Fire brigades need a small radio-controlled machine that goes where a crew can't: into tunnels, warehouses and fuel depots where a roof may fall or a tank may burst. They want a tracked firefighting robot with a water monitor. It drags its own supply hoses to the fire, aims a jet or a fog cone, and sprays while it drives. The operator steers by camera, by day and in the dark. It works in radiant heat, smoke, spray and standing water, and anyone beside it must be able to stop it by hand.

It connects to two 75 mm hoses with Storz B couplings (lugs 89 mm apart). The nozzle must fit the brigades' 2.5 inch NH hose thread (77.9 mm, 7.5 threads an inch). Stations have chargers for 48 V batteries.

| Target | Value |
|---|---|
| Volume | 100 a year |
| Cost to make | at most €40,000 |
| Water | 40 L/s at 8 bar, at any elevation; tested at 12 bar |
| Throw | at least 50 m |
| Aim | level to 70° up, 25° to each side, at least 10°/s |
| Stability | no lifting of the nose at any elevation |
| Speed | at least 6 km/h |
| Hose pull | 1,500 N on the level, in bursts |
| Ground | 20° slope, 130 mm step, 200 mm of water |
| Running time | 2.5 h at a mean draw of 700 W |
| Size | at most 1,250 x 750 x 1,000 mm |
| Mass | at most 280 kg |
| Protection | IP65 |

## Design

**The jet wants to tip the machine**

I start with the recoil. Water at 8 bar leaves at about √(2 × 800,000 / 1,000) = 40 m/s, so 40 L/s pushes back with 40 × 40 = 1,600 N. That is two thirds of the robot's weight, and it acts at the height of the monitor.

With the hull, its hood and the pan swivel under it, the tilt axis comes out 554 mm up. A level jet then gives 1,600 × 0.554 = 886 N m about the last road wheel. At the 280 kg limit, with the weight central, the ground contact would have to be 2 × 886 / 2,747 = 0.645 m long. The raised track ends take another 505 mm and the valve and couplings 195 mm, which makes 1,345 mm. That is over the length limit. Folding legs would hold the recoil, but the robot couldn't spray while driving.

So I keep a 400 mm wheelbase and control the water instead. I estimate that the nose lifts from 325 N m, and set the limit at 260. The moment is R × (0.554 cos e − 0.316 sin e), because a raised jet also presses the nose down. At 46° that is 252 N m with the full 1,600 N. A level jet may have only 470 N, which is 2.3 bar and about 21 L/s. A motorised butterfly valve behind the hull throttles to the allowed pressure. It uses a pressure sensor, the tilt encoder and an inclinometer, and shuts by itself if power or signal fails. This costs flow at low angles, which I admit openly but can't settle alone. The full jet at level needs the last road wheel at least (886 − 325) / 2,453 = 0.23 m further aft, so a new track layout or more than the permitted length, and the model has neither. I need the brigades' answer before release: do they want that, or is 21 L/s enough there?

**Getting 40 L/s through two turning joints**

In a 65 mm bore the water runs at 12 m/s, with a velocity head of 0.7 bar. A 50 mm bore would give 20 m/s and 2.1 bar, too much to lose in several bends. The line is therefore DN65 in 304 stainless. Monitor base, foot, elbow and feed tube are one weldment, so no wet joint lies inside the hull.

Each swivel is a hollow spigot in two 85 x 110 x 13 bearings, 33 mm apart between centres. Water thrust on the 76 mm seal is 3.6 kN. The worst recoil moment on pan comes with the jet at 80°: 1,600 × (166 sin 80° − 108 cos 80°) = 232 N m, or 7.0 kN a bearing against a static rating of 20 kN. Behind the pressure ring a weep hole shows a leak before it reaches the gears.

The jet's line passes through both axes, so the motors don't fight the recoil. Tilt has to lift about 6 kg at roughly 140 mm, 8 N m, plus seal friction. A 2.7 N m gearmotor through a 52:1 worm at 45 % gives 63 N m and 12.7°/s. Spur gears would waste less but need a brake; the worm holds by itself. Pan and tilt share housing, spigot, worm, wheel and motor can, which doubles each batch to 200 a year and serves the cost aim. For the same reason the bronze wheel is hobbed straight through.

The nozzle's ring gap is 6.5 mm at a mean radius of 32 mm, about 1,300 mm². A sliding sleeve changes jet to fog, pushed by a bought 500 N actuator.

**Tracks, springs and drive**

I buy the rubber tracks: 130 mm wide, 34 links of 60 mm, with steel cords. The idler axis is 207 mm up, well above a 130 mm step. Six swing arms carry the road wheels. At 250 kg each wheel pair takes 409 N on average, which asks 450 to 580 N of the dampers, depending on their lean. The springs are set at 6 mm × 85 N/mm = 510 N. Rigid wheels would be cheaper, but every kerb would take the load off some of them and put it on the rest.

A landing on one idler at twice the weight is 4.9 kN. The carrier beam is therefore milled from 7075-T6, and a stay ties it to the hull just behind the idler. The idler discs are solid steel: four of them put 13.5 kg half a metre ahead of the last road wheel, where it holds the nose down. The other wheels are 6061-T6 to save mass.

Each side has a 48 V, 1.2 kW motor on an 18:1 right-angle gearbox with a spring brake. At 94 % it gives 65 N m, and 118 N m at peak. On the 114.6 mm pitch radius both sides pull 1,130 N steadily and 2,060 N in bursts. A 20° slope takes 250 × 9.81 × sin 20° = 839 N. At 3,000 rpm the sprocket turns at 167 rpm and moves 0.72 m a turn, so 7.2 km/h. The 30 mm shaft runs in two 6206 bearings outside the hull, so track loads stay out of the gearbox.

**A hull for wet ground and a hundred a year**

At this volume I pay for patterns but not dies. The hull is laser-cut and welded: a 6 mm S235 tub in one bent sheet, between 8 mm S355 side plates that carry the running gear. Hood and pedestal are sand-cast in A356, with draft and walls of 5 mm, 6 at the nose. A plastic hood would need a mould and wouldn't stand the heat. Arms, beams and holders are milled from plate; the beam's deep windows have 8.5 mm corners so that a 16 mm cutter gets in. Wheels, caps and shafts are turned.

Threads for the belly hatch are blind, and most screws through the hull carry bonded seals; the wall flange's take sealant. Two membrane breathers over the battery level the pressure and burst at 0.1 bar if cells vent. A solenoid valve on the waterway feeds eight jets over hood and tracks and a spray at the nose, so the robot cools itself while the main valve is open; a feed from ahead of it must be added.

**Power, leads and service**

700 W for 2.5 h is 1.75 kWh. I take a 48 V, 40 Ah pack, 1.92 kWh. It stands on the belly hatch with the control board and radios, and comes down as one 22 kg cassette on a jack. Two guide pins lead it back, one way round only. It is charged in place. A colour camera and an infrared one in the hood's nose show the operator the way by day and in the dark. Neither sees through thick smoke, which takes a thermal camera; the model has none.

Supply and sensor leads that leave the hull are fused on the board, and the motor bridges switch off a shorted lead themselves. Conduits run from a junction box beside the monitor, with loops long enough for full pan and tilt. The stop button's two contacts each cut all drives; the brakes close, the worms hold and the main valve shuts.

Assembly starts with the empty welded hull: pivots and outriggers first, then the arms with their dampers and inner wheel discs, then beams, idlers, rollers and drives. The tracks go on before the outer discs, with the idlers slid back 7 mm; a jack screw then pushes each up to 12 mm forward. The feed line is threaded through the deck on the bench, and both go in together. The wall flange floats 2 mm each way to meet the tube as welded. Monitor, hood halves, pedestal and cassette follow.

**Check against the brief**

- Water: not shown from 46° up with the hoses slack; missed below, with about 21 L/s at level. The nozzle's gap passes 1,300 mm² × 40 m/s = 52 L/s before losses, so it must be matched to 40 L/s, or the recoil passes 1,600 N. Losses and the 12 bar proof are to be tested.
- Throw: to be tested. The throttled pressure at 30° is only 4 bar, so the longest throw may need a steeper jet.
- Aim: met, 0 to 80°, 30° to each side, 12.7°/s, but a full jet sinks below 46° only as fast as the valve throttles; that speed must be worked out.
- Stability: not shown yet. The throttling holds 260 N m against an estimated 325, with the hoses slack or on their slings, see hose pull, but on rigid wheels. How far the springs let the nose rise, and what a 20° climb leaves of the 325, must be worked out; to be tested on slopes.
- Speed: met, 7.2 km/h.
- Hose pull: met by calculation for the drive, not shown for the grip. The sprockets give 2,060 N in bursts, but 1,500 N also needs a grip of 1,500 / 2,453 = 0.61 on the ground, which is to be tested. At the couplings, 279 mm up, it would lift the nose: 1,500 × 0.279 = 419 N m against 325; even eyes 180 mm up would give 270 against the 260 I allow, and hoses that slope down to the ground add to both. So the tow eyes sit at the hull's bottom edge, 138 mm up. Two 1.5 m aramid slings, not in the model yet, tie the hoses to them, and the hose between sling and coupling stays slack. The slings drop 98 mm to the hoses on the ground, which adds 256 × 98 / 1,500 = 17 mm of lever: 1,500 × 0.155 = 233 N m. The controller reads the tracks' pull from the motors' current, takes off 170 N for rolling, the jet's recoil and the slope's share, and counts the rest as the hoses' pull. The moment of that comes off the 260 N m. It allows a harder pull only once the jet's pressure has fallen, and never more than 1,500 N on the hoses. While the brakes hold, the current shows nothing of taut slings, so the last value stands until the tracks drive again; a short way back slackens the slings and frees the jet. The full pull leaves a level jet only 260 − 233 = 27 N m, at most 7 L/s. If a crew leaves the slings off, a hard pull can still lift the nose. That stays open until a sensor or fixed slings prevent it.
- Slope: 839 + 170 for rolling = 1,009 N against 1,130 N steady; grip to be tested. The rear couplings touch at 32° of pitch.
- Step, wading, IP65 and heat: to be tested.
- Fuel vapour: no part is explosion-protected; whether it must be is a question to the brigades before release.
- Stop by hand: met, a button 471 mm up, 325 mm from either side.
- Running time: met with a new pack at the stated draw, 1,920 / 700 = 2.7 h; a pack worn below 91 % of its capacity falls short and must be replaced.
- Size: met, 1,112 mm with the idlers fully forward, 650 mm over the hub caps, 834 mm with the jet at 80°.
- Mass: met, 250 kg.
- Hose and nozzle connections: met, 89 mm and 77.9 mm.
- Charging: not shown; the pack, with 13 cells in series, needs 54.6 V, so I must ask the stations about voltage and plug.
- Volume: the processes suit 100 a year.
- Cost: not costed; a priced parts list is due before release. Shared swivels, bought tracks and drives, and sand casting instead of dies serve it.

One more weak spot is the board's motor bridges. I estimate 133 °C of their permitted 150 with all three at full load, so that needs a hot test.

design.py (build123d, millimetres) builds the pieces and their assembly, and ends with product, the parts list, where each made piece names the folder of its shop programs. Its other words: bodies: what moves as one, the first standing still; joins: how the copies of a body hold; joints: a tree, each at 0 in the pose drawn; loops: pins that close a linkage; couples: gears, screws, belts and cables; springs: their two ends; cables: drawn only; order: each copy with the way it comes from, and how far; show: about six seconds of the product at work; bends: pressed aside as the other moves; carries: the load of its use; yearly: how many are made in a year; spec: the ratings, loads, sizes and flows of such a product; drives: what moves each axis; tools: tool points with their payload. Part 1 of 4:

FILE: design.py
"""Tracked firefighting robot with a 40 L/s water monitor. x is its left, y aft, z up."""

import contextlib
import functools
import math

from build123d import *


def sin(degrees):
    return math.sin(math.radians(degrees))


def cos(degrees):
    return math.cos(math.radians(degrees))


def tan(degrees):
    return math.tan(math.radians(degrees))


def polar(radius, angles):
    return [(radius * cos(a), radius * sin(a)) for a in angles]


def circle_of(diameter, count, start=0):
    return polar(diameter / 2, [start + 360 * k / count for k in range(count)])


# Metric threads: pitch, and clearance hole
PITCH = {3: 0.5, 4: 0.7, 5: 0.8, 6: 1, 8: 1.25, 10: 1.5, 12: 1.75}
CLEAR = {3: 3.4, 4: 4.5, 5: 5.5, 6: 6.6, 8: 9, 10: 11, 12: 13.5}
FINE = 1.5  # pitch of gland and bulkhead threads
G14, G18, G212 = (13.157, 1.337), (9.728, 0.907), (75.184, 2.309)  # pipe threads G1/4, G1/8, G2 1/2: diameter, pitch
NH = (77.9, 3.387)  # hose thread 2.5 inch NH, 7.5 to the inch

# Ball bearings: bore, outside, width
B6004, B6902, B6001, B6002, B6206, B61817 = (20, 42, 12), (15, 28, 7), (12, 28, 8), (15, 32, 9), (30, 62, 16), (85, 110, 13)
SLIP = 0.03  # play of a ring that slides into its seat
C3_BEARINGS = (6004, 6902, 6206)  # pressed on both rings, so they are bought with the larger internal clearance

# Hull
HULL_HALF, BELLY, NOSE, NOSE_TOP, NOSE_LEAN = 145, 112, -393, 304, 19
STEP, HULL_TOP = -240, 338
TAIL = 378
SIDE_T, TUB_T, TUB_R, DECK_T, RIM_T, RIM_W = 8, 6, 8, 10, 8, 20
GASKET_T, GASKET_SET = 2, 1.7  # free and squeezed
INSIDE, FLOOR = HULL_HALF - SIDE_T, BELLY + TUB_T
NOSE_SEAT = NOSE_TOP - DECK_T
CHIN = NOSE + (NOSE_SEAT - BELLY) * tan(NOSE_LEAN)
DECK_Z = HULL_TOP + GASKET_SET
DECK_TOP = DECK_Z + DECK_T
RIM_FRONT, RIM_REAR = STEP + TUB_T, TAIL - TUB_T
DECK_SCREWS = [(s * (INSIDE - RIM_W / 2), RIM_FRONT + RIM_W / 2 + k * (RIM_REAR - RIM_FRONT - RIM_W) / 5) for s in (-1, 1) for k in range(6)]
DECK_SCREWS += [(x, y) for x in (-42, 42) for y in (RIM_FRONT + RIM_W / 2, RIM_REAR - RIM_W / 2)]
TOW_EYE, TOW_EYE_D, TOW_LUG = (TAIL + 28, BELLY + 26), 24, 26  # a lug at each side plate's bottom edge, where the hoses' slings pull; it ends inside the tracks' rear
HATCH_HALF, HATCH_Y, HATCH_LENGTH, HATCH_BAND, HATCH_T, HATCH_FRAME_T = 117, -152, 290, 19, 5, 15  # the opening in the belly
HATCH_TOP, HATCH_PITCH = BELLY - GASKET_SET, (HATCH_LENGTH + HATCH_BAND) / 4
HATCH_SCREWS = [(s * (HATCH_HALF + HATCH_BAND / 2), HATCH_Y + k * HATCH_PITCH) for s in (-1, 1) for k in range(-2, 3)]
HATCH_SCREWS += [(x, HATCH_Y + k * HATCH_PITCH) for x in (-42, 42) for k in (-2, 2)]
GUIDE_PINS = [(s * (HATCH_HALF + HATCH_BAND / 2), HATCH_Y + k * HATCH_PITCH) for s, k in ((1, 0.5), (-1, 1.5))]  # they fit one way round only
GUIDE_PIN, GUIDE_SHANK, GUIDE_HOLE = (8, 18), 6, (8.5, 11)  # diameter and length; diameter and depth in the frame
# Captive washers, outside and thickness: bonded seals on screws that pass through the hull, ribbed lock washers on those in shaft ends
CAPTIVE = {"Sealing": {4: (7, 1), 6: (11, 1), 8: (14, 1), 10: (16, 1.5), 12: (18, 1.5)}, "Locking": {8: (13, 0.8), 10: (16, 1)}}
FACE_GROOVE = (2.8, 1.6)  # width and depth for a 2 mm O-ring
STEP_GLANDS = [(x, 317) for x in (-90, -50, 0, 90)]
DECK_GLANDS = [(-22, 290), (22, 290), (20, 322)]
ISOLATOR, CHARGE_SOCKET, WALL_GLAND = (96, 298), (-96, 298), (110, 258)  # on the rear wall
BREATHERS, BREATHER_THREAD = [(x, -160) for x in (-24, 24)], 25  # in the deck over the battery, where the hood shelters them
BILGE = (0, 345)  # the drain plug in the floor, between the gearboxes

# Running gear. Places are (y, z); sideways sizes count from the middle of the track.
TRACK_X, TRACK_W, CARCASS, TREAD, CORD, LINKS = 252, 130, 14, 11, 10, 34
RUN_RADII = (2600, 5000, 2000, None, 900)  # the stiff rubber bows out between the wheels
LUG_H, LUG_X, TOOTH_HOLE, CLEAT = 22, 22, (32, 18), (56, 38)  # CLEAT: length at its root and at its face
SHOULDER, SIPE_W, SIPE_PITCH, SEAM = 20, 2, 8, 6  # each cleat slopes to the track's edge, with three moulded grooves
WHEEL_D, IDLER_D, ROLLER_D = 120, 150, 86
WHEEL_Z = CARCASS + TREAD + WHEEL_D / 2
IDLER, ROLLER, SPROCKET = (-364, 207), (-50, 309), (311, 174)
DISC_IN, DISC_FACE, RECESS = 37, TRACK_W / 2, 4
CAP_D, CAP_PCD, SMALL_CAP_D, SMALL_CAP_PCD, CAP_T, CAP_PILOT = 68, 50, 56, 41, 12, 28
HUB_HALF, HUB_R, BLOCK_HALF, BLOCK_R, AXLE_END, AXLE_THREAD = 28, 27, 20, 18, 51, 19
PIVOTS, PIVOT_Z, PIVOT_D = (-150, 50), 160, 25
ARM, ARM_EYE = (100, WHEEL_Z - PIVOT_Z), (96, -14)  # axle and damper eye, from the pivot
ARM_HALF, ARM_BOSS_R, ARM_GAP, BUSH_D, BUSH_L, BUSH_FLANGE = 17, 22, 0.5, 28, 10, 1.5
ARM_BOSS = (ARM_GAP + BUSH_FLANGE, 24)  # its two faces; a flanged bush sits in each
STUB_PCD, STUB_PILOT, STUB_SEAL_RING, COLLAR_T = 54, 20, 32, 10
STACK = ARM_BOSS[1] + BUSH_FLANGE + 0.1  # shoulder and collar, each side of the arms
# pivot, way (1 trails, -1 leads), and the damper's lean from upright, aft
STATIONS = {"front": (PIVOTS[0], -1, 35), "middle": (PIVOTS[0], 1, 45), "rear": (PIVOTS[1], 1, -12)}
DAMPER_L, DROOP, BUMP, EYE_D, EYE_W, EYE_SLOT = 125, 4, 17, 21, 20, 20.4
EYE_PIN, EYE_BUSH_D, EYE_PIN_BORE = 12, 14, 8.2  # each eye rocks in a bush on a ground sleeve that lies in both cheeks; the screw only clamps it
SPRING_OD, SPRING_WIRE, SPRING_COILS, SPRING_SEAT, SPRING_L, SPRING_FREE = 47, 7, 4.5, 24, 78, 84  # 85 N/mm, 510 N as fitted
BUMP_STOP = (9.7, 24, 10)  # rubber ring, tight on the damper's rod, for the last 5 mm of the stroke
LOWER_EYES = {n: (y + way * ARM_EYE[0], PIVOT_Z + ARM_EYE[1]) for n, (y, way, _) in STATIONS.items()}
UPPER_EYES = {n: (y + DAMPER_L * sin(STATIONS[n][2]), z + DAMPER_L * cos(STATIONS[n][2])) for n, (y, z) in LOWER_EYES.items()}
BEAM_HALF, BEAM_SEAT, BEAM_DIP, BEAM_TOP, TANG_HALF, TANG_TOP, TANG_END = 22, 236, 266, 280, 10, 234.3, -306
BEAM_ARCH, OUTRIGGER_TOP = 246, 246  # the beam's underside over the middle damper; the outrigger's back
OUTRIGGERS, OUTRIGGER_W, OUTRIGGER_LOW = (-60, 72), 44, 216
STAY, STAY_SIZE, STAY_PITCH = (-242, 252), (36, 48), 24  # ties the beam to the hull just behind the idler, where the beam is deepest
STAY_HOLES = [(0, s * STAY_PITCH / 2) for s in (-1, 1)]
STAY_BOLTS = [(STAY[0] + y, STAY[1] + z) for y, z in STAY_HOLES]
OUTRIGGER_BOLTS = [(y, z) for y in (-12, 12) for z in (208, 254)]
IDLER_BOLTS, FORK = [(82, -13), (82, 13)], (41, 92)  # from the idler's axis, clear of its disc
IDLER_SLIDE = (12, 7)  # forward to take up 21 mm of track, and back to hang it
JACK_X, JACK_SEAT, JACK_L, JACK_HEAD = 20, -255, 40, 5.3  # the tensioning screw in the fork's outer cheek, and the beam's shoulder that its head pushes on
FORK_PLAY = 0.06  # so that the bolts close the fork on the tang
STUD_Y, STUD_L, STUD_IN, STUD_THREAD, BLOCK_FOOT = 30, 85, 16, 18.5, 10
TEETH, TRACK_PITCH, SPROCKET_T, TOOTH_TIP = 12, 60, 15, 128
PITCH_R = TEETH * TRACK_PITCH / math.tau
SPROCKET_PILOT, SPROCKET_PCD, SPROCKET_SEAT, SPROCKET_FACE, SPROCKET_CAP_PCD = 50, 66, -14, 29, 46

# Drive, along the shaft from the hull's outer face
DRIVE_PILOT, DRIVE_PCD, DRIVE_FLANGE_D, DRIVE_FLANGE, DRIVE_NOSE, DRIVE_SEAL_RING = 80, 98, 122, 12, 90, 114
DRIVE_BEARINGS, DRIVE_KEYS, SHAFT_D, HUB_KEYWAY = (4, 63), (-50, 113), 25, 15.8
END_PLATE = (30, 6)
GEARBOX_HALF, MOTOR_Z, DRIVE_RATIO = 54, -69, 18

# Battery and electrics
BATTERY, BATTERY_PLAY, STOP_T = (210, 236, 170), 0.5, 10
BATTERY_REAR, BATTERY_TOP = HATCH_Y + BATTERY[1] / 2, HATCH_TOP + BATTERY[2]
CLAMP_T, PAD_T, PAD_SET, PADS = 4, 6, 4, (-240, -86)
SHELF_Z, CLAMP_HALF, CLAMP_IN, CLAMP_TOE = BATTERY_TOP + PAD_SET, 102, BATTERY[1] / 2 + BATTERY_PLAY, 23
SHELF_TOP, TOE_Z, TOE_SCREWS = SHELF_Z + CLAMP_T, HATCH_TOP + STOP_T, [(x, CLAMP_IN + 15) for x in (-80, 0, 80)]
CLAMP_SCREWS = [(x, HATCH_Y + s * y) for x, y in TOE_SCREWS for s in (-1, 1)]
BOARD, BOARD_AT, BOARD_T, STANDOFF = (150, 84), (0, -166), 1.6, 10
BOARD_HOLES = [(x * (BOARD[0] / 2 - 5), y * (BOARD[1] / 2 - 5)) for x in (-1, 1) for y in (-1, 1)]
PLUG_EDGE = (BOARD[0] / 2 - 7, BOARD[1] / 2 - 7)
PLUGS = {"motors": (-PLUG_EDGE[0], 14), "monitor": (-PLUG_EDGE[0], -12), "main valve": (PLUG_EDGE[0], 14), "pressure": (PLUG_EDGE[0], -12),
         **{name: (x, PLUG_EDGE[1]) for name, x in {"supply": -54, "right drive": -38, "radio": -23, "beacon": -10, "video": 4, "stop": 22, "left drive": 40, "contactor": 54}.items()},
         **{name: (x, -PLUG_EDGE[1]) for name, x in {"right sonar": -56, "day camera": -42, "night camera": 0, "left sonar": 56}.items()}}
TRAY_Z, TRAY_HALF, TRAY_Y, TRAY_T = SPROCKET[1] + GEARBOX_HALF, 115, (116, 351), 5
TRAY_SCREWS = [(x, SPROCKET[0] + y) for x in (-36, 36) for y in (-32, 32)]
# width, length, height, and where they stand; each has a screw ear at both ends
MODULES = {"Motor controller": ((62, 110, 46), [(-77, 190), (77, 190)]), "Contactor": ((44, 44, 48), [(72, 306)]), "Converter": ((70, 60, 36), [(-78, 306)]),
           "Charge fuse": ((24, 44, 20), [(-86, -86)]), "Radio": ((44, 44, 20), [(-46, -86)]), "Diplexer": ((22, 44, 20), [(-6, -86)]),
           "Video transmitter": ((44, 44, 20), [(34, -86)]), "Fuse holder": ((28, 44, 24), [(78, -86)])}
ON_TRAY, EAR, EAR_T = ("Motor controller", "Contactor", "Converter"), 6, 3

# Hood: y, half width, and the heights of shoulder, valley and crown
HOOD = [(-400, 141, 327, 333, 389), (-365, 141, 342, 343, 390), (-325, 142, 360, 355, 389), (-270, 146, 372, 365, 386),
        (-190, 152, 378, 373, 385), (-60, 152, 379, 377, 386), (200, 152, 377, 378, 388), (392, 152, 374, 377, 388)]
HOOD_WALL, HOOD_NOSE_WALL, HOOD_FOOT, HOOD_SKIRT, HOOD_TAIL, DRAFT = 5, 6, NOSE_TOP + 1.5, 343, TAIL + 8, 2
NOSE_FACE = Plane((0, NOSE + 1, NOSE_TOP), x_dir=(1, 0, 0), z_dir=(0, -cos(DRAFT), sin(DRAFT)))
CAMERA, DAY_CAMERA, SONARS, NOSE_SPRAY = (0, 37), (-60, 31), [(-95, 10), (95, 10)], (52, 22)  # on the nose face
CAMERA_D, CAMERA_PCD = 48, 56
NOSE_SPRAY_L, SOCKET_THREAD, SOCKET_L, TUBE_IN = 14, 7, 27, 17  # the nozzle's thread reaches through the hood into a push-in socket; TUBE_IN: how far a tube goes into a fitting
# The hood is parted at the monitor, so that each half comes off by itself; its screws stand over the deck's gasket
FRONT_HOOD_SCREWS, REAR_HOOD_SCREWS = ([(s * (INSIDE - RIM_W / 2), y) for s in (-1, 1) for y in ys] for ys in ((-170, -40), (70, 300)))
HOOD_SEAM, HOOD_GAP, HOOD_SEAT, MONITOR_HOLE = 10, 2, 366, 180
HOOD_COUNTERBORE, MOUTH_CONE = 11, 2.5  # the cone starts just under the sloping skin and breaks the mouth
PEDESTAL_Z, PEDESTAL_TOP, PEDESTAL_HALF, PEDESTAL_Y, PEDESTAL_LEAN, PEDESTAL_FOOT = 391, 528, 47, (245, 366), 20, 6
PEDESTAL_SCREWS = [(x, y) for x in (-56, 56) for y in (265, 345)]
SPOT_FACE = (12, 1.5)  # diameter and depth, under the pedestal's screw heads
PEDESTAL_SEAT = PEDESTAL_Z + PEDESTAL_FOOT - SPOT_FACE[1]
PEDESTAL_BACK = Plane((0, PEDESTAL_Y[1], PEDESTAL_Z), x_dir=(-1, 0, 0), z_dir=(0, cos(DRAFT), sin(DRAFT)))
BEACON_Y, STOP_UP, VENT = 326, 80, (343, 486)
ANTENNA, ANTENNA_TOP = (-112, 345), 535

# Waterway
BORE, PIPE_D, LAND, LAND_PLAY, RING_CORD, RING_DEEP, RING_W = 65, 78, 76, 0.1, 2.5, 2, 3.15
PAN_Z, TILT, TILT_X, ELEVATION, MOTOR_LEAN = 446, (-166, 554), 76, 47, 29  # PAN_Z and TILT_X: the worms' planes
PAN_RANGE, TILT_RANGE, SLEEVE_RANGE = 30, 80, (-18, 12)
# Both swivels, along the axis from the worm's plane, towards the supply. At 8 bar one bearing takes 3.6 kN of thrust, and the recoil puts up to 7 kN across each; C0 is 20 kN.
HEAD, HEAD_D, HEAD_PCD, HEAD_ANGLES, FLANGE_T, PILOT_L = -34, 108, 96, (90, 135, 180, 225, 270), 8, 6
DRUM_D, DRUM_HALF, DRUM_BORE, DRUM_THROAT, PLUG_BACK, WHEEL_HALF, WHEEL_PLAY = 130, 27, B61817[1] + SLIP, 97, 37, 10, 0.06
BEARING_END, HEAD_GAP, DIRT_RING = WHEEL_HALF + B61817[2], 0.5, 104  # an O-ring under the spigot's head keeps spray and soot out
HEAD_LIFT = 0.1  # the water's thrust lifts the head, so that ring's groove is shallower
# Past the circlip come a back-up ring, a chamber with a weep hole, and the pressure ring
CLIP_GROOVE, BACKUP_END, WEEP_END, SPIGOT_END, LAND_GAP = (81.5, 3.15), 33.6, 35, 41.5, 0.2  # LAND_GAP: more play where the spigot turns
CIRCLIP_T, CIRCLIP_LUG, CIRCLIP_BACK, CIRCLIP_GAP, CIRCLIP_ROOM = 3, 8.7, 7.8, 9.5, 101  # DIN 471 85 x 3; its lugs sweep 98.9 in the plug's recess
SHIM_D, SHIM_T = 92, 0.5  # a shim ring under the circlip, chosen at assembly, takes the spigot's end float down to 0.05
CLIP_END = BEARING_END + SHIM_T + CIRCLIP_T  # the flank of the groove that takes the thrust
WEEP_D, WEEP_Z, WEEP_ANGLE = 2.5, 33.6, 290
TIE_PCD, TIE_ANGLES = 119, range(65, 316, 50)
MODULE, WHEEL_TEETH, WORM_D, TOOTH_HALF, BACKLASH = 2, 52, 20, 8, 0.2
LEAD_ANGLE = math.degrees(math.asin(MODULE / WORM_D))
LEAD = math.pi * MODULE / cos(LEAD_ANGLE)
WHEEL_R = MODULE * WHEEL_TEETH / cos(LEAD_ANGLE) / 2
WORM_X = WHEEL_R + WORM_D / 2
WORM_TAIL, WORM_THREAD, WORM_RELIEF, WORM_SOCKET, WORM_SET, BOSS_FACE, PLATE_T = -28, 16, 10, 19, 49, 62, 6  # along the worm
CAN_D, CAN_L, CAN_FLANGE, CAN_FLANGE_T, MOTOR_PCD = 54, 148, 70, 22, 32
CAN_BORE, CAN_DEEP = 50, 145  # 4 mm round the motor for its leads, and room for their plug behind it
CAN_SCREWS = [(x, y) for x in (-24, 24) for y in (-20, 20)]
BOSS_SIDE, WORM_WAY = 19, 28.5  # from the worm's axis to the grease nipple's face; the bore between the bearing seats
SWITCH_R, SWITCH_ANGLES, FLAG_D, FLAG_L, FLAG_IN = 72, (-105, -119), 5, 32, 10
END_PIN, END_PIN_R, END_PIN_IN, PIN_GRIP = (6, 30), 60.5, 16, 0.02  # the flags meet this pin 2 degrees past their switches
SWITCH_NOSE = HEAD - FLANGE_T / 2 + FLAG_D / 2 + 0.8  # set 0.8 off the flags
TIGHT_R, PAN_BEND_R, U_START = TILT_X + HEAD, 62, 34
PAN_RISE = TILT[1] - PAN_Z + HEAD
U_R, VALVE_ANGLE, VALVE_LEAN, VALVE_SEAT = 80, 15, 22, 45
NECK_D, NECK_END, ELBOW_R, ELBOW_D = 84, 342, 63, 76.1  # DN65 weld elbow, EN 10253-4 type 2D
FEED_Z, FEED_D, FEED_END, DRAIN_Y, LENGTH = NECK_END - ELBOW_R, 80, 440, 402, 1100
FEED_LAND, FEED_LAND_START, FEED_PLAY = 78, TAIL - 10, 0.2  # the tube's end is turned for the wall flange's O-ring
MAIN_HALF, MAIN_D, MAIN_THREAD, MAIN_STEM, MAIN_PAD, MAIN_TOP = 18, 104, 20, 12, 72, 140  # the main valve, between feed tube and collecting head
GAUGE_Z, GAUGE_L = 377, 36  # the pressure sensor, in the monitor base's neck on the neutral side of the elbow
FOOT_T, FOOT_HALF, DECK_HOLE = 10, 76, 96
FOOT_SCREWS = [(x, y) for x in (-52, 52) for y in (-52, 52)]
WALL_HOLE, WALL_FLANGE, WALL_FLANGE_T, WALL_SLACK = 88, 112, 10, 10  # the flange floats 2 mm each way on its screws, to meet the tube as welded
WALL_SCREWS, WALL_WASHER = [(x, y) for x in (-41, 41) for y in (-41, 41)], (6.4, 17, 3)
BOX_X, BOX_Y, BOX_Z, BOX_WALL, LID_T = (-108, -59), (-134, -34), (400, 492), 6, 10
BOX_MID, LID_FACE = -83, BOX_X[0] + LID_T
BOX_POSTS, BOX_TOP_GLANDS, BOX_SIDE_GLANDS = (-101, -67), (-104, -79, -54), (432, 461)
LID_SCREWS = [(sum(BOX_Y) / 2, z) for z in (BOX_Z[0] + 12, BOX_Z[1] - 12)]  # from behind, so that the lid's face stays plain
STRIP_SCREWS, STRIP_FOOT = [(y, 452) for y in (-108, -60)], 4

# Nozzle, along the jet from the tilt axis
COUPLING, OUTLET_END, WEB, BAND, MOUTH = 66, 90, (98, 112), (104, 124), 222
COUPLING_D, BAND_D, NOZZLE_BORE, BAFFLE, STEM_TIP = 92, 80, 62, 228, 282
SLEEVE, SLEEVE_D, SLEEVE_NECK, BELL_D, BUMPER, BUMPER_CORD, FOG_TEETH = (146, 250), 86, 93, 102, 238, 10, 36
SLEEVE_BORE, SLEEVE_RING, GUIDES, GUIDE_STRIP = 76.5, 195, (149, 204), (4, 1.5)  # the sleeve carries its O-ring between two PTFE guide rings
ACTUATOR_TURN, ROD_X, ROD_PIN, BAND_ANGLES = -17, 76, 222, (110, 230)
ACTUATOR_SCREWS = [(52, y) for y in (-27, 27)]


# Modelling aids

def outline(*corners, plane=Plane.XZ):
    """A closed sketch. A corner's third number is its chamfer or, if negative, its radius."""
    points = [c[:2] for c in corners]
    area = sum(a[0] * b[1] - b[0] * a[1] for a, b in zip(points, points[1:] + points[:1]))
    with BuildSketch(plane) as sketch:
        Polygon(*(points if area > 0 else points[::-1]), align=None)
        for *point, size in (c for c in corners if len(c) == 3):
            corner = sketch.vertices().sort_by_distance((*point, 0))[0]
            chamfer(corner, size) if size > 0 else fillet(corner, -size)
    return sketch.sketch


def level(z):
    return Plane.XY.offset(z)


def rod(d, start, end, mode=Mode.ADD):
    """A cylinder along z at the current locations."""
    add(Solid.make_cylinder(d / 2, abs(end - start), level(min(start, end))), mode=mode)


def bore(d, start, end):
    rod(d, start, end, Mode.SUBTRACT)


def block(xs, ys, zs, mode=Mode.ADD):
    add(Solid.make_box(xs[1] - xs[0], ys[1] - ys[0], zs[1] - zs[0], Plane((xs[0], ys[0], zs[0]))), mode=mode)


def drilled(d, depth):
    """A blind hole down from the current locations, with the drill's point."""
    bore(d, -depth, 0)
    add(Solid.make_cone(0, d / 2, d / 2 / tan(59), level(-depth - d / 2 / tan(59))), mode=Mode.SUBTRACT)


def core_depth(d, depth):
    return depth + math.ceil(2 * PITCH[d])


def tap_drill(d, pitch=None):
    return round(d - (pitch or PITCH[d]) + 0.01, 1)


def tapped(d, depth):
    """A blind thread down from the current locations, with room for the tap under it."""
    drilled(tap_drill(d), core_depth(d, depth))
    bore(d, -depth, 0)


def on(point, z_dir=(0, 0, 1), x_dir=None):
    return Location(Plane(point, x_dir=x_dir, z_dir=z_dir))


def at_height(points, z):
    return [(x, y, z) for x, y in points]


def radial(angle, radius, z):
    """A place on a round face, its z pointing outward."""
    return on((radius * cos(angle), radius * sin(angle), z), (cos(angle), sin(angle), 0), (0, 0, 1))


def ring_groove(start, land, floor):
    """Corners of the groove for a 2.5 mm O-ring; land and floor are diameters."""
    return [(land / 2, start), (floor / 2, start), (floor / 2, start + RING_W), (land / 2, start + RING_W)]


def housing_seat(bearing):
    """The bore that grips a bearing's outer ring, N7 to P7."""
    return bearing[1] - (0.02 if bearing[1] < 30 else 0.03)


def journal(bearing):
    """The diameter that grips a bearing's inner ring, k5."""
    return bearing[0] + 0.01


def face_groove(diameter):
    """Takes an O-ring's groove out of the face at z = 0."""
    add(Solid.extrude(Face(Wire.make_circle((diameter + FACE_GROOVE[0]) / 2), [Wire.make_circle((diameter - FACE_GROOVE[0]) / 2)]), (0, 0, FACE_GROOVE[1])), mode=Mode.SUBTRACT)


def shoulder(bearing):
    """Radius of a shoulder that touches the bearing's inner ring only."""
    return round((bearing[0] + 0.3 * (bearing[1] - bearing[0])) / 2, 1)


# Hull. Side views are drawn with y as x and z as y; plates lie in the plan.

def make_side_plate():
    (y, z), r = TOW_EYE, TOW_LUG
    with BuildPart() as plate:
        extrude(outline((CHIN, BELLY, -TUB_R - TUB_T), (y + r, BELLY, 4 - r), (y + r, z + r - 4, 4 - r),
                        (TAIL, z + r + 12, -10), (TAIL, HULL_TOP), (STEP, HULL_TOP), (STEP, NOSE_TOP), (RIM_FRONT, NOSE_TOP), (RIM_FRONT, NOSE_SEAT), (NOSE, NOSE_SEAT), plane=Plane.XY), SIDE_T)
        with BuildSketch():
            with Locations(TOW_EYE):
                Circle(TOW_EYE_D / 2)
            with Locations(SPROCKET):
                Circle(DRIVE_PILOT / 2 + 0.2)
                with Locations(*circle_of(DRIVE_PCD, 6)):
                    Circle(CLEAR[8] / 2)
            with Locations(*[(y, PIVOT_Z) for y in PIVOTS]):
                Circle(STUB_PILOT / 2 + 0.2)
                with Locations(*circle_of(STUB_PCD, 4, 45)):
                    Circle(CLEAR[8] / 2)
            with Locations(*[(y + dy, z) for y in OUTRIGGERS for dy, z in OUTRIGGER_BOLTS]):
                Circle(CLEAR[10] / 2)
            with Locations(*STAY_BOLTS):
                Circle(CLEAR[12] / 2)
        extrude(amount=SIDE_T, mode=Mode.SUBTRACT)
    return plate.part


def rear_wall(x, z):
    return on((x, TAIL, z), (0, 1, 0), (1, 0, 0))


def make_tub():
    """Nose plate, floor and rear wall in one bent sheet."""
    inner_chin = CHIN + TUB_T * tan(45 - NOSE_LEAN / 2)
    inner_top = (inner_chin - (NOSE_SEAT - FLOOR) * tan(NOSE_LEAN), NOSE_SEAT)
    outer_top = (inner_top[0] - TUB_T * cos(NOSE_LEAN), NOSE_SEAT - TUB_T * sin(NOSE_LEAN))
    with BuildPart() as tub:
        extrude(outline(outer_top, (CHIN, BELLY, -TUB_R - TUB_T), (TAIL, BELLY, -TUB_R - TUB_T), (TAIL, HULL_TOP), (RIM_REAR, HULL_TOP),
                        (RIM_REAR, FLOOR, -TUB_R), (inner_chin, FLOOR, -TUB_R), inner_top, plane=Plane.YZ), INSIDE, both=True)
        with Locations(rear_wall(0, FEED_Z)):
            bore(WALL_HOLE, -TUB_T, 0)
            with Locations(*WALL_SCREWS):
                bore(6, -TUB_T, 0)
        with Locations(rear_wall(*ISOLATOR), rear_wall(*CHARGE_SOCKET)):
            bore(24, -TUB_T, 0)
        with Locations(rear_wall(*WALL_GLAND)):
            bore(16, -TUB_T, 0)
        with Locations(BILGE):
            bore(G14[0], BELLY, FLOOR)
        with BuildSketch(level(BELLY)):
            add(hatch_plan(0))
            with Locations(*HATCH_SCREWS):
                Circle(CLEAR[6] / 2)
            with Locations(*GUIDE_PINS):
                Circle(GUIDE_HOLE[0] / 2)
        extrude(amount=TUB_T, mode=Mode.SUBTRACT)
    return tub.part


def hatch_plan(margin):
    with BuildSketch() as plan:
        with Locations((0, HATCH_Y)):
            RectangleRounded(2 * (HATCH_HALF + margin), HATCH_LENGTH + 2 * margin, 4 + margin / 3)
    return plan.sketch


def make_hatch_frame():
    """Welded all round to the floor; its threads are blind, so that none passes the gasket."""
    with BuildPart() as part:
        extrude(hatch_plan(HATCH_BAND) - hatch_plan(0), HATCH_FRAME_T)
        with Locations(*[on((x, y, 0), (0, 0, -1)) for x, y in HATCH_SCREWS]):
            tapped(6, 9)
        with Locations(*[on((x, y, 0), (0, 0, -1)) for x, y in GUIDE_PINS]):
            drilled(*GUIDE_HOLE)
    return part.part


def make_hatch_gasket():
    with BuildPart() as gasket:
        extrude(hatch_plan(HATCH_BAND) - hatch_plan(0), GASKET_T)
        with Locations(*HATCH_SCREWS):
            bore(CLEAR[6], 0, GASKET_T)
        with Locations(*GUIDE_PINS):
            bore(GUIDE_HOLE[0], 0, GASKET_T)
    return gasket.part


HATCH_SINK = 13.6


def make_hatch():
    """Battery, board and radios stand on it and come out with it."""
    with BuildPart() as hatch:
        extrude(hatch_plan(HATCH_BAND + 3), HATCH_T)
        with Locations(*[on((x, y, 0), (0, 0, -1)) for x, y in HATCH_SCREWS]):
            CounterSinkHole(CLEAR[6] / 2, HATCH_SINK / 2, counter_sink_angle=90)
        with Locations(*GUIDE_PINS):
            bore(GUIDE_SHANK, 0, HATCH_T)
    return hatch.part


def make_guide_pin():
    """Its cone brings the hatch onto its screw holes."""
    (d, length), shank_r = GUIDE_PIN, (GUIDE_SHANK + PIN_GRIP) / 2
    with BuildPart() as pin:
        revolve(outline((0, -HATCH_T), (shank_r, -HATCH_T, 0.4), (shank_r, 0), (d / 2, 0), (d / 2, length - 7), (1, length), (0, length)))
    return pin.part


def make_nose_deck():
    with BuildPart() as deck:
        extrude(outline((-HULL_HALF, NOSE, -2), (HULL_HALF, NOSE, -2), (HULL_HALF, RIM_FRONT), (-HULL_HALF, RIM_FRONT), plane=Plane.XY), DECK_T)
    return deck.part


def make_step_wall():
    with BuildPart() as wall:
        block((-INSIDE, INSIDE), (NOSE_TOP, HULL_TOP), (0, TUB_T))
        with Locations(*STEP_GLANDS):
            bore(16, 0, TUB_T)
    return wall.part


def frame(half, front, rear, thickness, hole):
    """A flat frame round the hull's opening, with the deck's screw holes."""
    with BuildPart() as part:
        with BuildSketch():
            with Locations((0, (front + rear) / 2)):
                Rectangle(2 * half, rear - front)
            with Locations((0, (RIM_FRONT + RIM_REAR) / 2)):
                RectangleRounded(2 * (INSIDE - RIM_W), RIM_REAR - RIM_FRONT - 2 * RIM_W, 4, mode=Mode.SUBTRACT)
            with Locations(*DECK_SCREWS):
                Circle(hole / 2, mode=Mode.SUBTRACT)
        extrude(amount=thickness)
    return part.part


def make_rim():
    return frame(INSIDE, RIM_FRONT, RIM_REAR, RIM_T, 6)


def make_deck_gasket():
    return frame(HULL_HALF - 1, STEP + 1, TAIL - 1, GASKET_T, CLEAR[6])


DECK_THREADS = [(8, None, FOOT_SCREWS), (6, None, FRONT_HOOD_SCREWS + REAR_HOOD_SCREWS), (12, FINE, [ANTENNA]), (16, FINE, DECK_GLANDS + [(BOX_MID, y) for y in BOX_POSTS]),
                (BREATHER_THREAD, FINE, BREATHERS)]


def make_deck():
    with BuildPart() as deck:
        with BuildSketch():
            with Locations((0, (STEP + TAIL) / 2)):
                RectangleRounded(2 * HULL_HALF, TAIL - STEP, 3)
            Circle(DECK_HOLE / 2, mode=Mode.SUBTRACT)
            with Locations(*DECK_SCREWS):
                Circle(CLEAR[6] / 2, mode=Mode.SUBTRACT)
            for d, _, places in DECK_THREADS:
                with Locations(*places):
                    Circle(d / 2, mode=Mode.SUBTRACT)
        extrude(amount=DECK_T)
    return deck.part


def make_battery_stop():
    """Takes one end of the battery, and the clamp's screws."""
    side, end, half, back = BATTERY[0] / 2 + BATTERY_PLAY, CLAMP_IN, HATCH_HALF - 4, HATCH_LENGTH / 2 - 2
    with BuildPart() as stop:
        extrude(outline((-half, end - 20, -2), (-side, end - 20, -2), (-side, end, -2), (side, end, -2), (side, end - 20, -2), (half, end - 20, -2), (half, back, -4), (-half, back, -4), plane=Plane.XY), STOP_T)
        with Locations(*TOE_SCREWS):
            bore(6, 0, STOP_T)
        with BuildSketch():  # slots for the plug welds
            with Locations(*[(x, (end + back) / 2) for x in (-40, 40)]):
                SlotOverall(50, 10)
        extrude(amount=STOP_T, mode=Mode.SUBTRACT)
    return stop.part


def module_screws(names):
    return [(x, y + s * (MODULES[n][0][1] / 2 + EAR)) for n in names for x, y in MODULES[n][1] for s in (-1, 1)]


ON_SHELF = [n for n in MODULES if n not in ON_TRAY]
BOARD_POSTS = [(BOARD_AT[0] + x, BOARD_AT[1] + y) for x, y in BOARD_HOLES]


def make_battery_clamp():
    """Presses the battery down; its top is the shelf for board and radios."""
    t, toe = CLAMP_T, CLAMP_IN + CLAMP_TOE
    half = [(CLAMP_IN, SHELF_Z, -t), (CLAMP_IN, TOE_Z, -2 * t), (toe, TOE_Z), (toe, TOE_Z + t), (CLAMP_IN + t, TOE_Z + t, -t), (CLAMP_IN + t, SHELF_TOP, -2 * t)]
    with BuildPart() as clamp:
        extrude(outline(*[(HATCH_Y + s * y, *rest) for s in (1, -1) for y, *rest in half[::s]], plane=Plane.YZ), CLAMP_HALF, both=True)
        for d, places in ((CLEAR[6], CLAMP_SCREWS), (4, module_screws(ON_SHELF)), (4.2, BOARD_POSTS)):
            with Locations(*places):
                bore(d, TOE_Z, SHELF_TOP)
    return clamp.part


def make_battery_pad():
    with BuildPart() as pad:
        with BuildSketch():
            RectangleRounded(190, 40, 5)
        extrude(amount=PAD_T)
    return pad.part


def make_tray():
    """Carries the power electrics across both gearboxes, and leads their heat into the hull."""
    with BuildPart() as tray:
        with BuildSketch():
            with Locations((0, sum(TRAY_Y) / 2)):
                RectangleRounded(2 * TRAY_HALF, TRAY_Y[1] - TRAY_Y[0], 5)
        extrude(amount=TRAY_T)
        for d, places in ((CLEAR[6], TRAY_SCREWS), (4, module_screws(ON_TRAY))):
            with Locations(*places):
                bore(d, 0, TRAY_T)
    return tray.part


def make_control_board():
    with BuildPart() as board:
        with BuildSketch():
            Rectangle(*BOARD)
            with Locations(*BOARD_HOLES):
                Circle(1.6, mode=Mode.SUBTRACT)
        extrude(amount=BOARD_T)
    return board.part


# Hood and pedestal

def hood_row(y):
    """The hood's sizes at y, on a smooth curve through its rows."""
    k = max(i for i, row in enumerate(HOOD[:-1]) if row[0] <= y)
    before, a, b, after = (HOOD[min(max(i, 0), len(HOOD) - 1)] for i in range(k - 1, k + 3))
    span = b[0] - a[0]
    t, rate = (y - a[0]) / span, lambda p, q, i: (q[i] - p[i]) / (q[0] - p[0])
    blend = lambda p, q: 2 * p * q / (p + q) if p * q > 0 else 0
    return [(1 + 2 * t) * (1 - t) ** 2 * a[i] + t * t * (3 - 2 * t) * b[i]
            + span * t * (1 - t) * ((1 - t) * blend(rate(before if k else a, b if not k else a, i), rate(a, b, i))
                                    - t * blend(rate(a, b, i), rate(b, after, i) if after != b else 0)) for i in range(1, 5)]


def hood_section(y, wall, low):
    half, high, valley, crown = hood_row(y)
    side = lambda z: half - (z - NOSE_TOP) * tan(1.5) + 1
    hump = lambda share: valley + share * (crown - valley)
    right = [(side(high - 17), high - 17), (side(high) - 4, high - 6), (side(high) - 16, high), (102, valley), (82, hump(0.24)), (60, hump(0.57)), (30, hump(0.89))]
    points = [Vector(x, y, z) for x, z in right + [(0, crown)] + [(-x, z) for x, z in right[::-1]]]
    ends, knots = [Vector(-tan(1.5), 0, 1), Vector(-tan(1.5), 0, -1)], [0, 12, 25, 47, 68, 92, 124, 155, 186, 218, 242, 263, 285, 298, 310]
    top = Edge.make_spline(points, ends, parameters=knots, scale=False)
    if wall:
        inward = [(top.tangent_at(p)).cross(Vector(0, 1, 0)) for p in points]
        top = Edge.make_spline([p + n * wall for p, n in zip(points, inward)], [e * 0.7 for e in ends], parameters=knots, scale=False)
    feet = [Vector(s * (side(low) - wall), y, low) for s in (1, -1)]
    return Wire([Edge.make_line(feet[0], top @ 0), top, Edge.make_line(top @ 1, feet[1]), Edge.make_line(feet[1], feet[0])])


@functools.cache
def hood_body(wall=0):
    """The hood's outer body or, with a wall, the room under it."""
    low = NOSE_TOP - 14 - wall
    with BuildPart() as body:
        add(Solid.make_loft([hood_section(HOOD[0][0] + k * 33, wall, low) for k in range(25)]))
        split(bisect_by=NOSE_FACE.offset(-HOOD_NOSE_WALL if wall else 0), keep=Keep.BOTTOM)
        split(bisect_by=Plane((0, HOOD_TAIL - wall, HOOD_SKIRT), z_dir=(0, cos(DRAFT), sin(DRAFT))), keep=Keep.BOTTOM)
    return body.part


def plan_round(half, front, rear, radius, z):
    with BuildSketch(level(z)) as plan:
        with Locations((0, (front + rear) / 2)):
            RectangleRounded(2 * half, rear - front, radius)
    return plan.sketch


def hood_skin():
    """The outer body with its rounded nose and the pad under the pedestal."""
    with BuildPart() as skin:
        add(hood_body())
        nose = skin.faces().sort_by(Axis.Y)[0]
        fillet(nose.edges().sort_by(Axis.Z)[1:], 4)
        loft([plan_round(76, PEDESTAL_Y[0] - 16, PEDESTAL_Y[1] + 12, 20, PEDESTAL_Z - 13), plan_round(66, PEDESTAL_Y[0] - 4, PEDESTAL_Y[1] + 4, 12, PEDESTAL_Z)])
    return skin.part


def hood_side_cut():
    """All that lies under the side rails: the arch over the deck's front corner, and the room for the hull."""
    with BuildPart() as cut:
        extrude(outline((NOSE - 20, 270), (HOOD_TAIL + 20, 270), (HOOD_TAIL + 20, HOOD_SKIRT), (-70, HOOD_SKIRT, -200), (-190, 357, -300), (-320, 353, -60), (-362, 335, -2),
                        (-288, 335, -14), (-288, HOOD_FOOT, -14), (NOSE - 20, HOOD_FOOT), plane=Plane.YZ), 170, both=True)
    return cut.part


def hood_casting(way):
    """The front half (-1) or the rear half (1), as cast."""
    with BuildPart() as hood:
        add(hood_skin())
        add(hood_body(HOOD_WALL), mode=Mode.SUBTRACT)
        with BuildPart(mode=Mode.PRIVATE) as arch:
            add(hood_side_cut())
            block((-110, 110), (NOSE - 30, STEP), (HOOD_FOOT, 400), Mode.SUBTRACT)
        add(arch.part, mode=Mode.SUBTRACT)
        for x, y in FRONT_HOOD_SCREWS + REAR_HOOD_SCREWS:
            with Locations((x, y, DECK_TOP)):
                Cone(7, 12, sum(hood_row(y)[1:3]) / 2 - 2 - DECK_TOP, align=(Align.CENTER, Align.CENTER, Align.MIN))
        with BuildPart(mode=Mode.SUBTRACT):  # cored out under the pad, but for the pedestal's screws
            loft([plan_round(66, PEDESTAL_Y[0] - 6, PEDESTAL_Y[1] + 4, 14, PEDESTAL_Z - 16), plan_round(60, PEDESTAL_Y[0] + 2, PEDESTAL_Y[1] - 2, 8, PEDESTAL_Z - HOOD_WALL)])
            with Locations(*PEDESTAL_SCREWS):
                bore(14, PEDESTAL_Z - 11, PEDESTAL_Z)
        with BuildSketch(level(HOOD_SKIRT + 12)):
            Circle(MONITOR_HOLE / 2)
            with Locations((BOX_MID + 2, BOX_POSTS[0] + 56) if way < 0 else (0, 304)):
                RectangleRounded(*((44, 160, 16) if way < 0 else (68, 76, 12)))
        extrude(amount=45, mode=Mode.SUBTRACT)
        split(bisect_by=Plane((0, HOOD_SEAM + way * HOOD_GAP / 2, 0), z_dir=(0, way, 0)))
    return hood.part


NOSE_THREADS = [(20, FINE, DAY_CAMERA), *[(12, 1, place) for place in SONARS], (*G18, NOSE_SPRAY)]


def hood_screw_holes(screws):
    with Locations(*screws):
        bore(CLEAR[6], DECK_TOP, PEDESTAL_Z)
        bore(HOOD_COUNTERBORE, HOOD_SEAT, PEDESTAL_Z)


def make_front_hood():
    with BuildPart() as hood:
        add(hood_casting(-1))
        with Locations(Location(NOSE_FACE)):
            with Locations(CAMERA):
                bore(CAMERA_D, -HOOD_NOSE_WALL - 0.5, 1)
                with Locations(*circle_of(CAMERA_PCD, 4, 45)):
                    bore(CLEAR[3], -HOOD_NOSE_WALL - 0.5, 1)
            for d, _, place in NOSE_THREADS:
                with Locations(place):
                    bore(d, -HOOD_NOSE_WALL - 0.5, 1)
        hood_screw_holes(FRONT_HOOD_SCREWS)
    return hood.part


def make_rear_hood():
    with BuildPart() as hood:
        add(hood_casting(1))
        hood_screw_holes(REAR_HOOD_SCREWS)
        with Locations(*[(x, y, hood_row(y)[1]) for x, y in REAR_HOOD_SCREWS]):
            Cone(HOOD_COUNTERBORE / 2, HOOD_COUNTERBORE / 2 + MOUTH_CONE, MOUTH_CONE, align=(Align.CENTER, Align.CENTER, Align.MIN), mode=Mode.SUBTRACT)
        with Locations(*PEDESTAL_SCREWS):
            bore(6, HOOD_SEAT, PEDESTAL_Z)
        with Locations(ANTENNA):
            bore(20, DECK_TOP, PEDESTAL_Z)
    return hood.part


def pedestal_body(wall=0):
    def plan(z):
        rise = z - PEDESTAL_Z
        return plan_round(PEDESTAL_HALF - rise * tan(DRAFT) - wall, PEDESTAL_Y[0] + rise * tan(PEDESTAL_LEAN) + wall / cos(PEDESTAL_LEAN),
                          PEDESTAL_Y[1] - rise * tan(DRAFT) - wall, 12 - wall, z)

    with BuildPart() as body:
        loft([plan(PEDESTAL_Z - 3 * wall), plan(PEDESTAL_TOP - wall)], ruled=True)
        fillet(body.edges().group_by(Axis.Z)[-1], 8 - wall)
    return body.part


def pedestal_skin():
    with BuildPart() as skin:
        add(pedestal_body())
        loft([plan_round(64, PEDESTAL_Y[0] - 3, PEDESTAL_Y[1] + 3, 12, PEDESTAL_Z), plan_round(63.5, PEDESTAL_Y[0] - 2.5, PEDESTAL_Y[1] + 2.5, 11.5, PEDESTAL_Z + PEDESTAL_FOOT)])
        fillet(skin.faces().filter_by(Plane.XY).sort_by_distance((60, 300, PEDESTAL_Z + PEDESTAL_FOOT))[0].inner_wires()[0].edges(), 2)
    return skin.part


def make_pedestal():
    with BuildPart() as pedestal:
        add(pedestal_skin())
        add(pedestal_body(HOOD_WALL), mode=Mode.SUBTRACT)
        with Locations(*PEDESTAL_SCREWS):
            bore(SPOT_FACE[0], PEDESTAL_SEAT, PEDESTAL_Z + PEDESTAL_FOOT)
            bore(CLEAR[6], PEDESTAL_Z, PEDESTAL_SEAT)
        with Locations((0, BEACON_Y, PEDESTAL_TOP)):
            bore(16, -HOOD_WALL, 0)
        with Locations(Location(PEDESTAL_BACK) * Pos(0, STOP_UP)):
            bore(22.25, -HOOD_WALL - 1, 0)  # 22 mm stop button
        with Locations(on((-PEDESTAL_HALF, *VENT), (-1, 0, 0))):
            bore(6, -12, 0)
    return pedestal.part


# Running gear. Round pieces stand on z, which points away from the middle of the track.

def wheel_disc(diameter, bearing, nose, cap_pcd):
    """One disc of a pair. Its nose clamps the bearing's inner ring."""
    r, floor, seat = diameter / 2, DISC_FACE - RECESS, bearing[0] / 2 + 0.015
    with BuildPart() as disc:
        revolve(outline((seat, nose, 0.5), (shoulder(bearing), nose), (shoulder(bearing), DISC_IN, -1), (r, DISC_IN, 2), (r, DISC_FACE, -2.5), (r - 6, DISC_FACE, -1),
                        (r - 8, floor, -1), (CAP_PILOT / 2, floor, 0.5), (CAP_PILOT / 2, floor - 2), (CLEAR[8] / 2, floor - 2), (CLEAR[8] / 2, AXLE_END + 1), (seat, AXLE_END + 1)))
        with Locations(*at_height(circle_of(cap_pcd, 4), floor)):
            tapped(4, 10)
    return disc.part


def make_road_wheel():
    return wheel_disc(WHEEL_D, B6004, HUB_HALF, CAP_PCD)


def make_idler_wheel():
    return wheel_disc(IDLER_D, B6004, HUB_HALF, CAP_PCD)


def make_top_roller():
    return wheel_disc(ROLLER_D, B6902, BLOCK_HALF, SMALL_CAP_PCD)


def axle(bearing, half):
    r, collar = journal(bearing) / 2, half - bearing[2]
    with BuildPart() as part:
        revolve(outline((0, -AXLE_END), (r, -AXLE_END, 0.8), (r, -collar), (shoulder(bearing), -collar), (shoulder(bearing), collar), (r, collar), (r, AXLE_END, 0.8), (0, AXLE_END)))
        with Locations(on((0, 0, AXLE_END)), on((0, 0, -AXLE_END), (0, 0, -1))):
            tapped(8, AXLE_THREAD)
    return part.part


def make_wheel_axle():
    return axle(B6004, HUB_HALF)


def make_roller_axle():
    return axle(B6902, BLOCK_HALF)


CAP_SINK = 5


def cap(diameter, pcd):
    with BuildPart() as part:
        revolve(outline((0, CAP_T), (diameter / 2, CAP_T, 1), (diameter / 2, 0), (CAP_PILOT / 2 - 0.05, 0), (CAP_PILOT / 2 - 0.05, -1.5, 0.4), (9, -1.5), (9, 7), (0, 7)))
        with Locations(*at_height(circle_of(pcd, 4), CAP_T)):
            CounterBoreHole(CLEAR[4] / 2, 4, CAP_SINK)
    return part.part


def make_hub_cap():
    return cap(CAP_D, CAP_PCD)


def make_roller_cap():
    return cap(SMALL_CAP_D, SMALL_CAP_PCD)


def bearing_seats(bearing, half):
    """A seat from each side, with a shoulder for the outer rings between them."""
    r, floor, through = housing_seat(bearing) / 2, half - bearing[2], bearing[1] / 2 - 2
    return outline((0, -half), (r + 0.5, -half), (r, 0.5 - half), (r, -floor), (through, -floor), (through, floor), (r, floor), (r, half - 0.5), (r + 0.5, half), (0, half))


ARM_RELIEF, EYE_POCKET = ARM_BOSS_R + 3, (16, 12.5)  # room for the other arm's boss; half length and depth of the eye's pocket


def arm_outline():
    with BuildSketch() as side:
        Circle(ARM_BOSS_R)
        with Locations(ARM):
            Circle(HUB_R)
        with Locations(Location((ARM[0] / 2, ARM[1] / 2), math.degrees(math.atan2(ARM[1], ARM[0])))):
            Rectangle(math.hypot(*ARM), 28)
        add(outline((ARM_EYE[0] - 26, -50), (ARM_EYE[0] + 16, -62), (ARM_EYE[0] + 11, ARM_EYE[1] + 11, -9), (ARM_EYE[0] - 8, ARM_EYE[1] + 11, -9), plane=Plane.XY))
        inside = [v for v in side.vertices() if v.Y < ARM_EYE[1] - 6 or v.X < 40]
        fillet([v for v in inside if len([e for e in side.edges() if any(w.center() == v.center() for w in e.vertices()) and e.geom_type == GeomType.LINE])], 9)
    return side.sketch

def make_swing_arm():
    """The boss fills one half of the pivot, so that two arms share it; turned round, the arm leads."""
    with BuildPart() as arm:
        extrude(arm_outline(), ARM_HALF, both=True)
        with Locations(ARM):
            rod(2 * HUB_R, -HUB_HALF, HUB_HALF)
            add(Solid.revolve(bearing_seats(B6004, HUB_HALF).face(), 360, Axis.Z), mode=Mode.SUBTRACT)
        rod(2 * ARM_BOSS_R, *ARM_BOSS)
        bore(2 * ARM_RELIEF, -ARM_HALF, ARM_BOSS[0])
        bore(BUSH_D, *ARM_BOSS)
        chamfer(arm.edges().filter_by(GeomType.CIRCLE).filter_by(lambda e: abs(e.radius - BUSH_D / 2) < 0.01), 0.5)
        with BuildSketch(Plane.XZ.offset(EYE_POCKET[1] - ARM_EYE[1])):
            with Locations((ARM_EYE[0], 0)):
                RectangleRounded(2 * EYE_POCKET[0] + 20, EYE_SLOT, 6.5)
        extrude(amount=-30, mode=Mode.SUBTRACT)
        with Locations(ARM_EYE):
            bore(EYE_PIN, -ARM_HALF, ARM_HALF)
    return arm.part


EYE_SLEEVE_D = EYE_PIN - SLIP


def eye_sleeve(half, stock=0):
    """As long as its fork is wide. stock: what is left a side for grinding."""
    r = EYE_SLEEVE_D / 2 + stock
    with BuildPart() as sleeve:
        revolve(outline((EYE_PIN_BORE / 2, -half), (r, -half, 0.4 + stock), (r, half, 0.4 + stock), (EYE_PIN_BORE / 2, half)))
    return sleeve.part


def make_arm_sleeve():
    return eye_sleeve(ARM_HALF)


def make_beam_sleeve():
    return eye_sleeve(BEAM_HALF)


STUB_L, STUB_FLANGE = TRACK_X - HULL_HALF, 14


def make_pivot_stub():
    r, end = PIVOT_D / 2 - 0.02, STUB_L + STACK + 2
    with BuildPart() as stub:
        revolve(outline((0, -6), (STUB_PILOT / 2, -6, 1), (STUB_PILOT / 2, 0), (35, 0), (35, STUB_FLANGE, 1), (19, STUB_FLANGE, -3), (19, STUB_L - STACK), (r, STUB_L - STACK), (r, end, 0.8), (0, end)))
        with Locations((0, 0, end)):
            tapped(8, 17)
        with Locations(*circle_of(STUB_PCD, 4, 45)):
            bore(8, 0, STUB_FLANGE)
        face_groove(STUB_SEAL_RING)
    return stub.part


def make_pivot_collar():
    r = PIVOT_D / 2 + 0.02
    with BuildPart() as collar:
        revolve(outline((r, 0, 0.4), (CAP_D / 2, 0, 1), (CAP_D / 2, COLLAR_T, 1), (CAP_PILOT / 2, COLLAR_T, 0.5), (CAP_PILOT / 2, COLLAR_T - 2), (CLEAR[8] / 2, COLLAR_T - 2), (CLEAR[8] / 2, 2), (r, 2)))
        with Locations(*circle_of(CAP_PCD, 4)):
            bore(4, 0, COLLAR_T)
    return collar.part


def make_pivot_spacer():
    with BuildPart() as spacer:
        revolve(outline((PIVOT_D / 2 + 0.1, ARM_GAP, 0.5), (20, ARM_GAP, 0.5), (20, STACK - 0.1, 0.5), (PIVOT_D / 2 + 0.1, STACK - 0.1, 0.5)))
    return spacer.part


BEAM_END = UPPER_EYES["rear"][0] + 14
BEAM_STUDS = [ROLLER[0] - STUD_Y, ROLLER[0] + STUD_Y]
IDLER_SLOTS = [(IDLER[0] + y + (IDLER_SLIDE[1] - IDLER_SLIDE[0]) / 2, IDLER[1] + z) for y, z in IDLER_BOLTS]
EYE_WINDOWS = [(UPPER_EYES["front"][0] - 4, 48), (UPPER_EYES["middle"][0] - 3, 48), (UPPER_EYES["rear"][0] + 8, 52)]  # middle, length


def beam_outline():
    with BuildSketch() as side:
        add(outline((BEAM_END, BEAM_TOP, -6), (2, BEAM_TOP, -2), (-6, BEAM_DIP, -9), (-94, BEAM_DIP, -9), (-102, BEAM_TOP, -2), (-240, BEAM_TOP, -20), (TANG_END, 248, -8),
                    (TANG_END, 183, -4), (-268, 183, -4), (-204, 257, -9), (-180, 237, -10), (-146, 220, -6), (-112, 220, -10), (-92, BEAM_SEAT, -20),
                    (-24, BEAM_SEAT, -10), (-6, BEAM_ARCH, -10), (13, BEAM_ARCH, -9), (28, 222, -9), (44, 222, -4), (52, BEAM_SEAT), (95, BEAM_SEAT, -2), (99, 256, -9), (BEAM_END, 256, -6), plane=Plane.XY))
        with Locations((55, BEAM_SEAT - 6)):  # the cutter's relief beside the outrigger's seat
            Circle(8.6, mode=Mode.SUBTRACT)
    return side.sketch


def tang_cheek():
    """What is milled off each side of the tang; the idler's fork slides under its top edge."""
    return outline((TANG_END - 18, 160, -8.5), (JACK_SEAT, 160, -8.5), (JACK_SEAT, TANG_TOP, -8.5), (TANG_END - 18, TANG_TOP, -8.5), plane=Plane.XY)


def make_carrier_beam():
    """Takes the dampers' upper eyes, the top roller's studs and, on its tang, the idler. The studs' holes are blind, so that its underside stays whole."""
    with BuildPart() as beam:
        extrude(beam_outline(), BEAM_HALF, both=True)
        for z in (-BEAM_HALF, TANG_HALF):
            extrude(level(z) * tang_cheek(), BEAM_HALF - TANG_HALF, mode=Mode.SUBTRACT)
        with BuildSketch():
            with Locations(*IDLER_SLOTS):
                SlotCenterToCenter(sum(IDLER_SLIDE), CLEAR[8])
            with Locations(*UPPER_EYES.values()):
                Circle(EYE_PIN / 2)
            with Locations(*STAY_BOLTS):
                Circle(6)
        extrude(amount=BEAM_HALF, both=True, mode=Mode.SUBTRACT)
        with BuildSketch(Plane.XZ.offset(-BEAM_TOP)):
            for y, length in EYE_WINDOWS:
                with Locations((y, 0)):
                    RectangleRounded(length, EYE_SLOT, 8.5)
            with Locations(*[(y, 0) for y in OUTRIGGERS]):
                Circle(CLEAR[12] / 2)
        extrude(amount=62, mode=Mode.SUBTRACT)
        with Locations(*[on((y, BEAM_DIP, 0), (0, 1, 0)) for y in BEAM_STUDS]):
            tapped(10, STUD_THREAD)
    return beam.part


STAY_L = STUB_L - BEAM_HALF


def make_beam_stay():
    """Two long screws from inside the hull clamp it between side plate and beam."""
    with BuildPart() as stay:
        with BuildSketch():
            Rectangle(*STAY_SIZE)
            with Locations(*STAY_HOLES):
                Circle(CLEAR[12] / 2, mode=Mode.SUBTRACT)
        extrude(amount=STAY_L)
    return stay.part


SADDLE = 2 * BEAM_HALF + 0.2


def outrigger_outline():
    a, b, top = STUB_L - BEAM_HALF - 10, STUB_L + BEAM_HALF + 10, BEAM_DIP - 2
    return outline((0, 198), (22, 198, -3), (34, OUTRIGGER_LOW, -12), (b, OUTRIGGER_LOW, -2), (b, top, -2), (a, top, -2), (a, OUTRIGGER_TOP, -9), (34, OUTRIGGER_TOP, -12), (22, top, -3), (0, top), plane=Plane.XY)


def make_outrigger():
    """Holds the beam in a saddle, out from the hull; x runs outward from the hull's face."""
    with BuildPart() as outrigger:
        extrude(outrigger_outline(), OUTRIGGER_W / 2, both=True)
        block((STUB_L - SADDLE / 2, STUB_L + SADDLE / 2), (BEAM_SEAT, BEAM_DIP), (-OUTRIGGER_W, OUTRIGGER_W), Mode.SUBTRACT)
        with Locations(*[on((0, z, y), (-1, 0, 0)) for y, z in OUTRIGGER_BOLTS]):
            tapped(10, 14)
        with Locations(on((STUB_L, BEAM_SEAT, 0), (0, 1, 0))):
            bore(12, OUTRIGGER_LOW - BEAM_SEAT, 0)
    return outrigger.part


JACK, JACK_THREAD = on((FORK[1], 0, JACK_X), (1, 0, 0), (0, 0, 1)), JACK_L - 4


def make_idler_holder():
    with BuildPart() as holder:
        with BuildSketch():
            Circle(HUB_R)
            add(outline((0, -HUB_R), (FORK[1], -HUB_R, -4), (FORK[1], HUB_R, -4), (0, HUB_R), plane=Plane.XY))
        extrude(amount=HUB_HALF, both=True)
        revolve(bearing_seats(B6004, HUB_HALF), mode=Mode.SUBTRACT)
        with BuildSketch(Plane.XZ):
            with Locations((FORK[0] + 50, 0)):
                RectangleRounded(100, 2 * TANG_HALF + FORK_PLAY, 8.5)
        extrude(amount=HUB_R, both=True, mode=Mode.SUBTRACT)
        with Locations(*IDLER_BOLTS):
            bore(CLEAR[8], 0, HUB_HALF)
            bore(8, -HUB_HALF, 0)
        with Locations(JACK):
            tapped(8, JACK_THREAD)
    return holder.part


def make_roller_block():
    foot, end = BLOCK_FOOT - BLOCK_R, STUD_Y + 12
    with BuildPart() as part:
        with BuildSketch():
            Circle(BLOCK_R)
            add(outline((-end, -BLOCK_R, -2), (end, -BLOCK_R, -2), (end, foot, -2), (BLOCK_R, foot), (BLOCK_R, 0), (-BLOCK_R, 0), (-BLOCK_R, foot), (-end, foot, -2), plane=Plane.XY))
        extrude(amount=BLOCK_HALF, both=True)
        revolve(bearing_seats(B6902, BLOCK_HALF), mode=Mode.SUBTRACT)
        with Locations(*[on((y, foot, 0), (0, 1, 0)) for y in (-STUD_Y, STUD_Y)]):
            bore(CLEAR[10], -BLOCK_FOOT, 0)
    return part.part


def make_coil_spring():
    """The room that the coils take as fitted; the spring itself is coiled to its free length."""
    with BuildPart() as spring:
        rod(SPRING_OD, 0, SPRING_L)
        bore(SPRING_OD - 2 * SPRING_WIRE, 0, SPRING_L)
    return spring.part


def make_sprocket():
    root = PITCH_R - CORD
    with BuildPart() as sprocket:
        with BuildSketch():
            Circle(root)
            with PolarLocations(0, TEETH):
                add(outline((root - 6, -18.5), (TOOTH_TIP + 5, 0, -5), (root - 6, 18.5), plane=Plane.XY))
            with PolarLocations(68, 6, 15):
                SlotOverall(36, 22, rotation=90, mode=Mode.SUBTRACT)
            Circle(SPROCKET_PILOT / 2 + 0.15, mode=Mode.SUBTRACT)
            with Locations(*circle_of(SPROCKET_PCD, 8)):
                Circle(CLEAR[6] / 2, mode=Mode.SUBTRACT)
        extrude(amount=SPROCKET_T)
    return sprocket.part
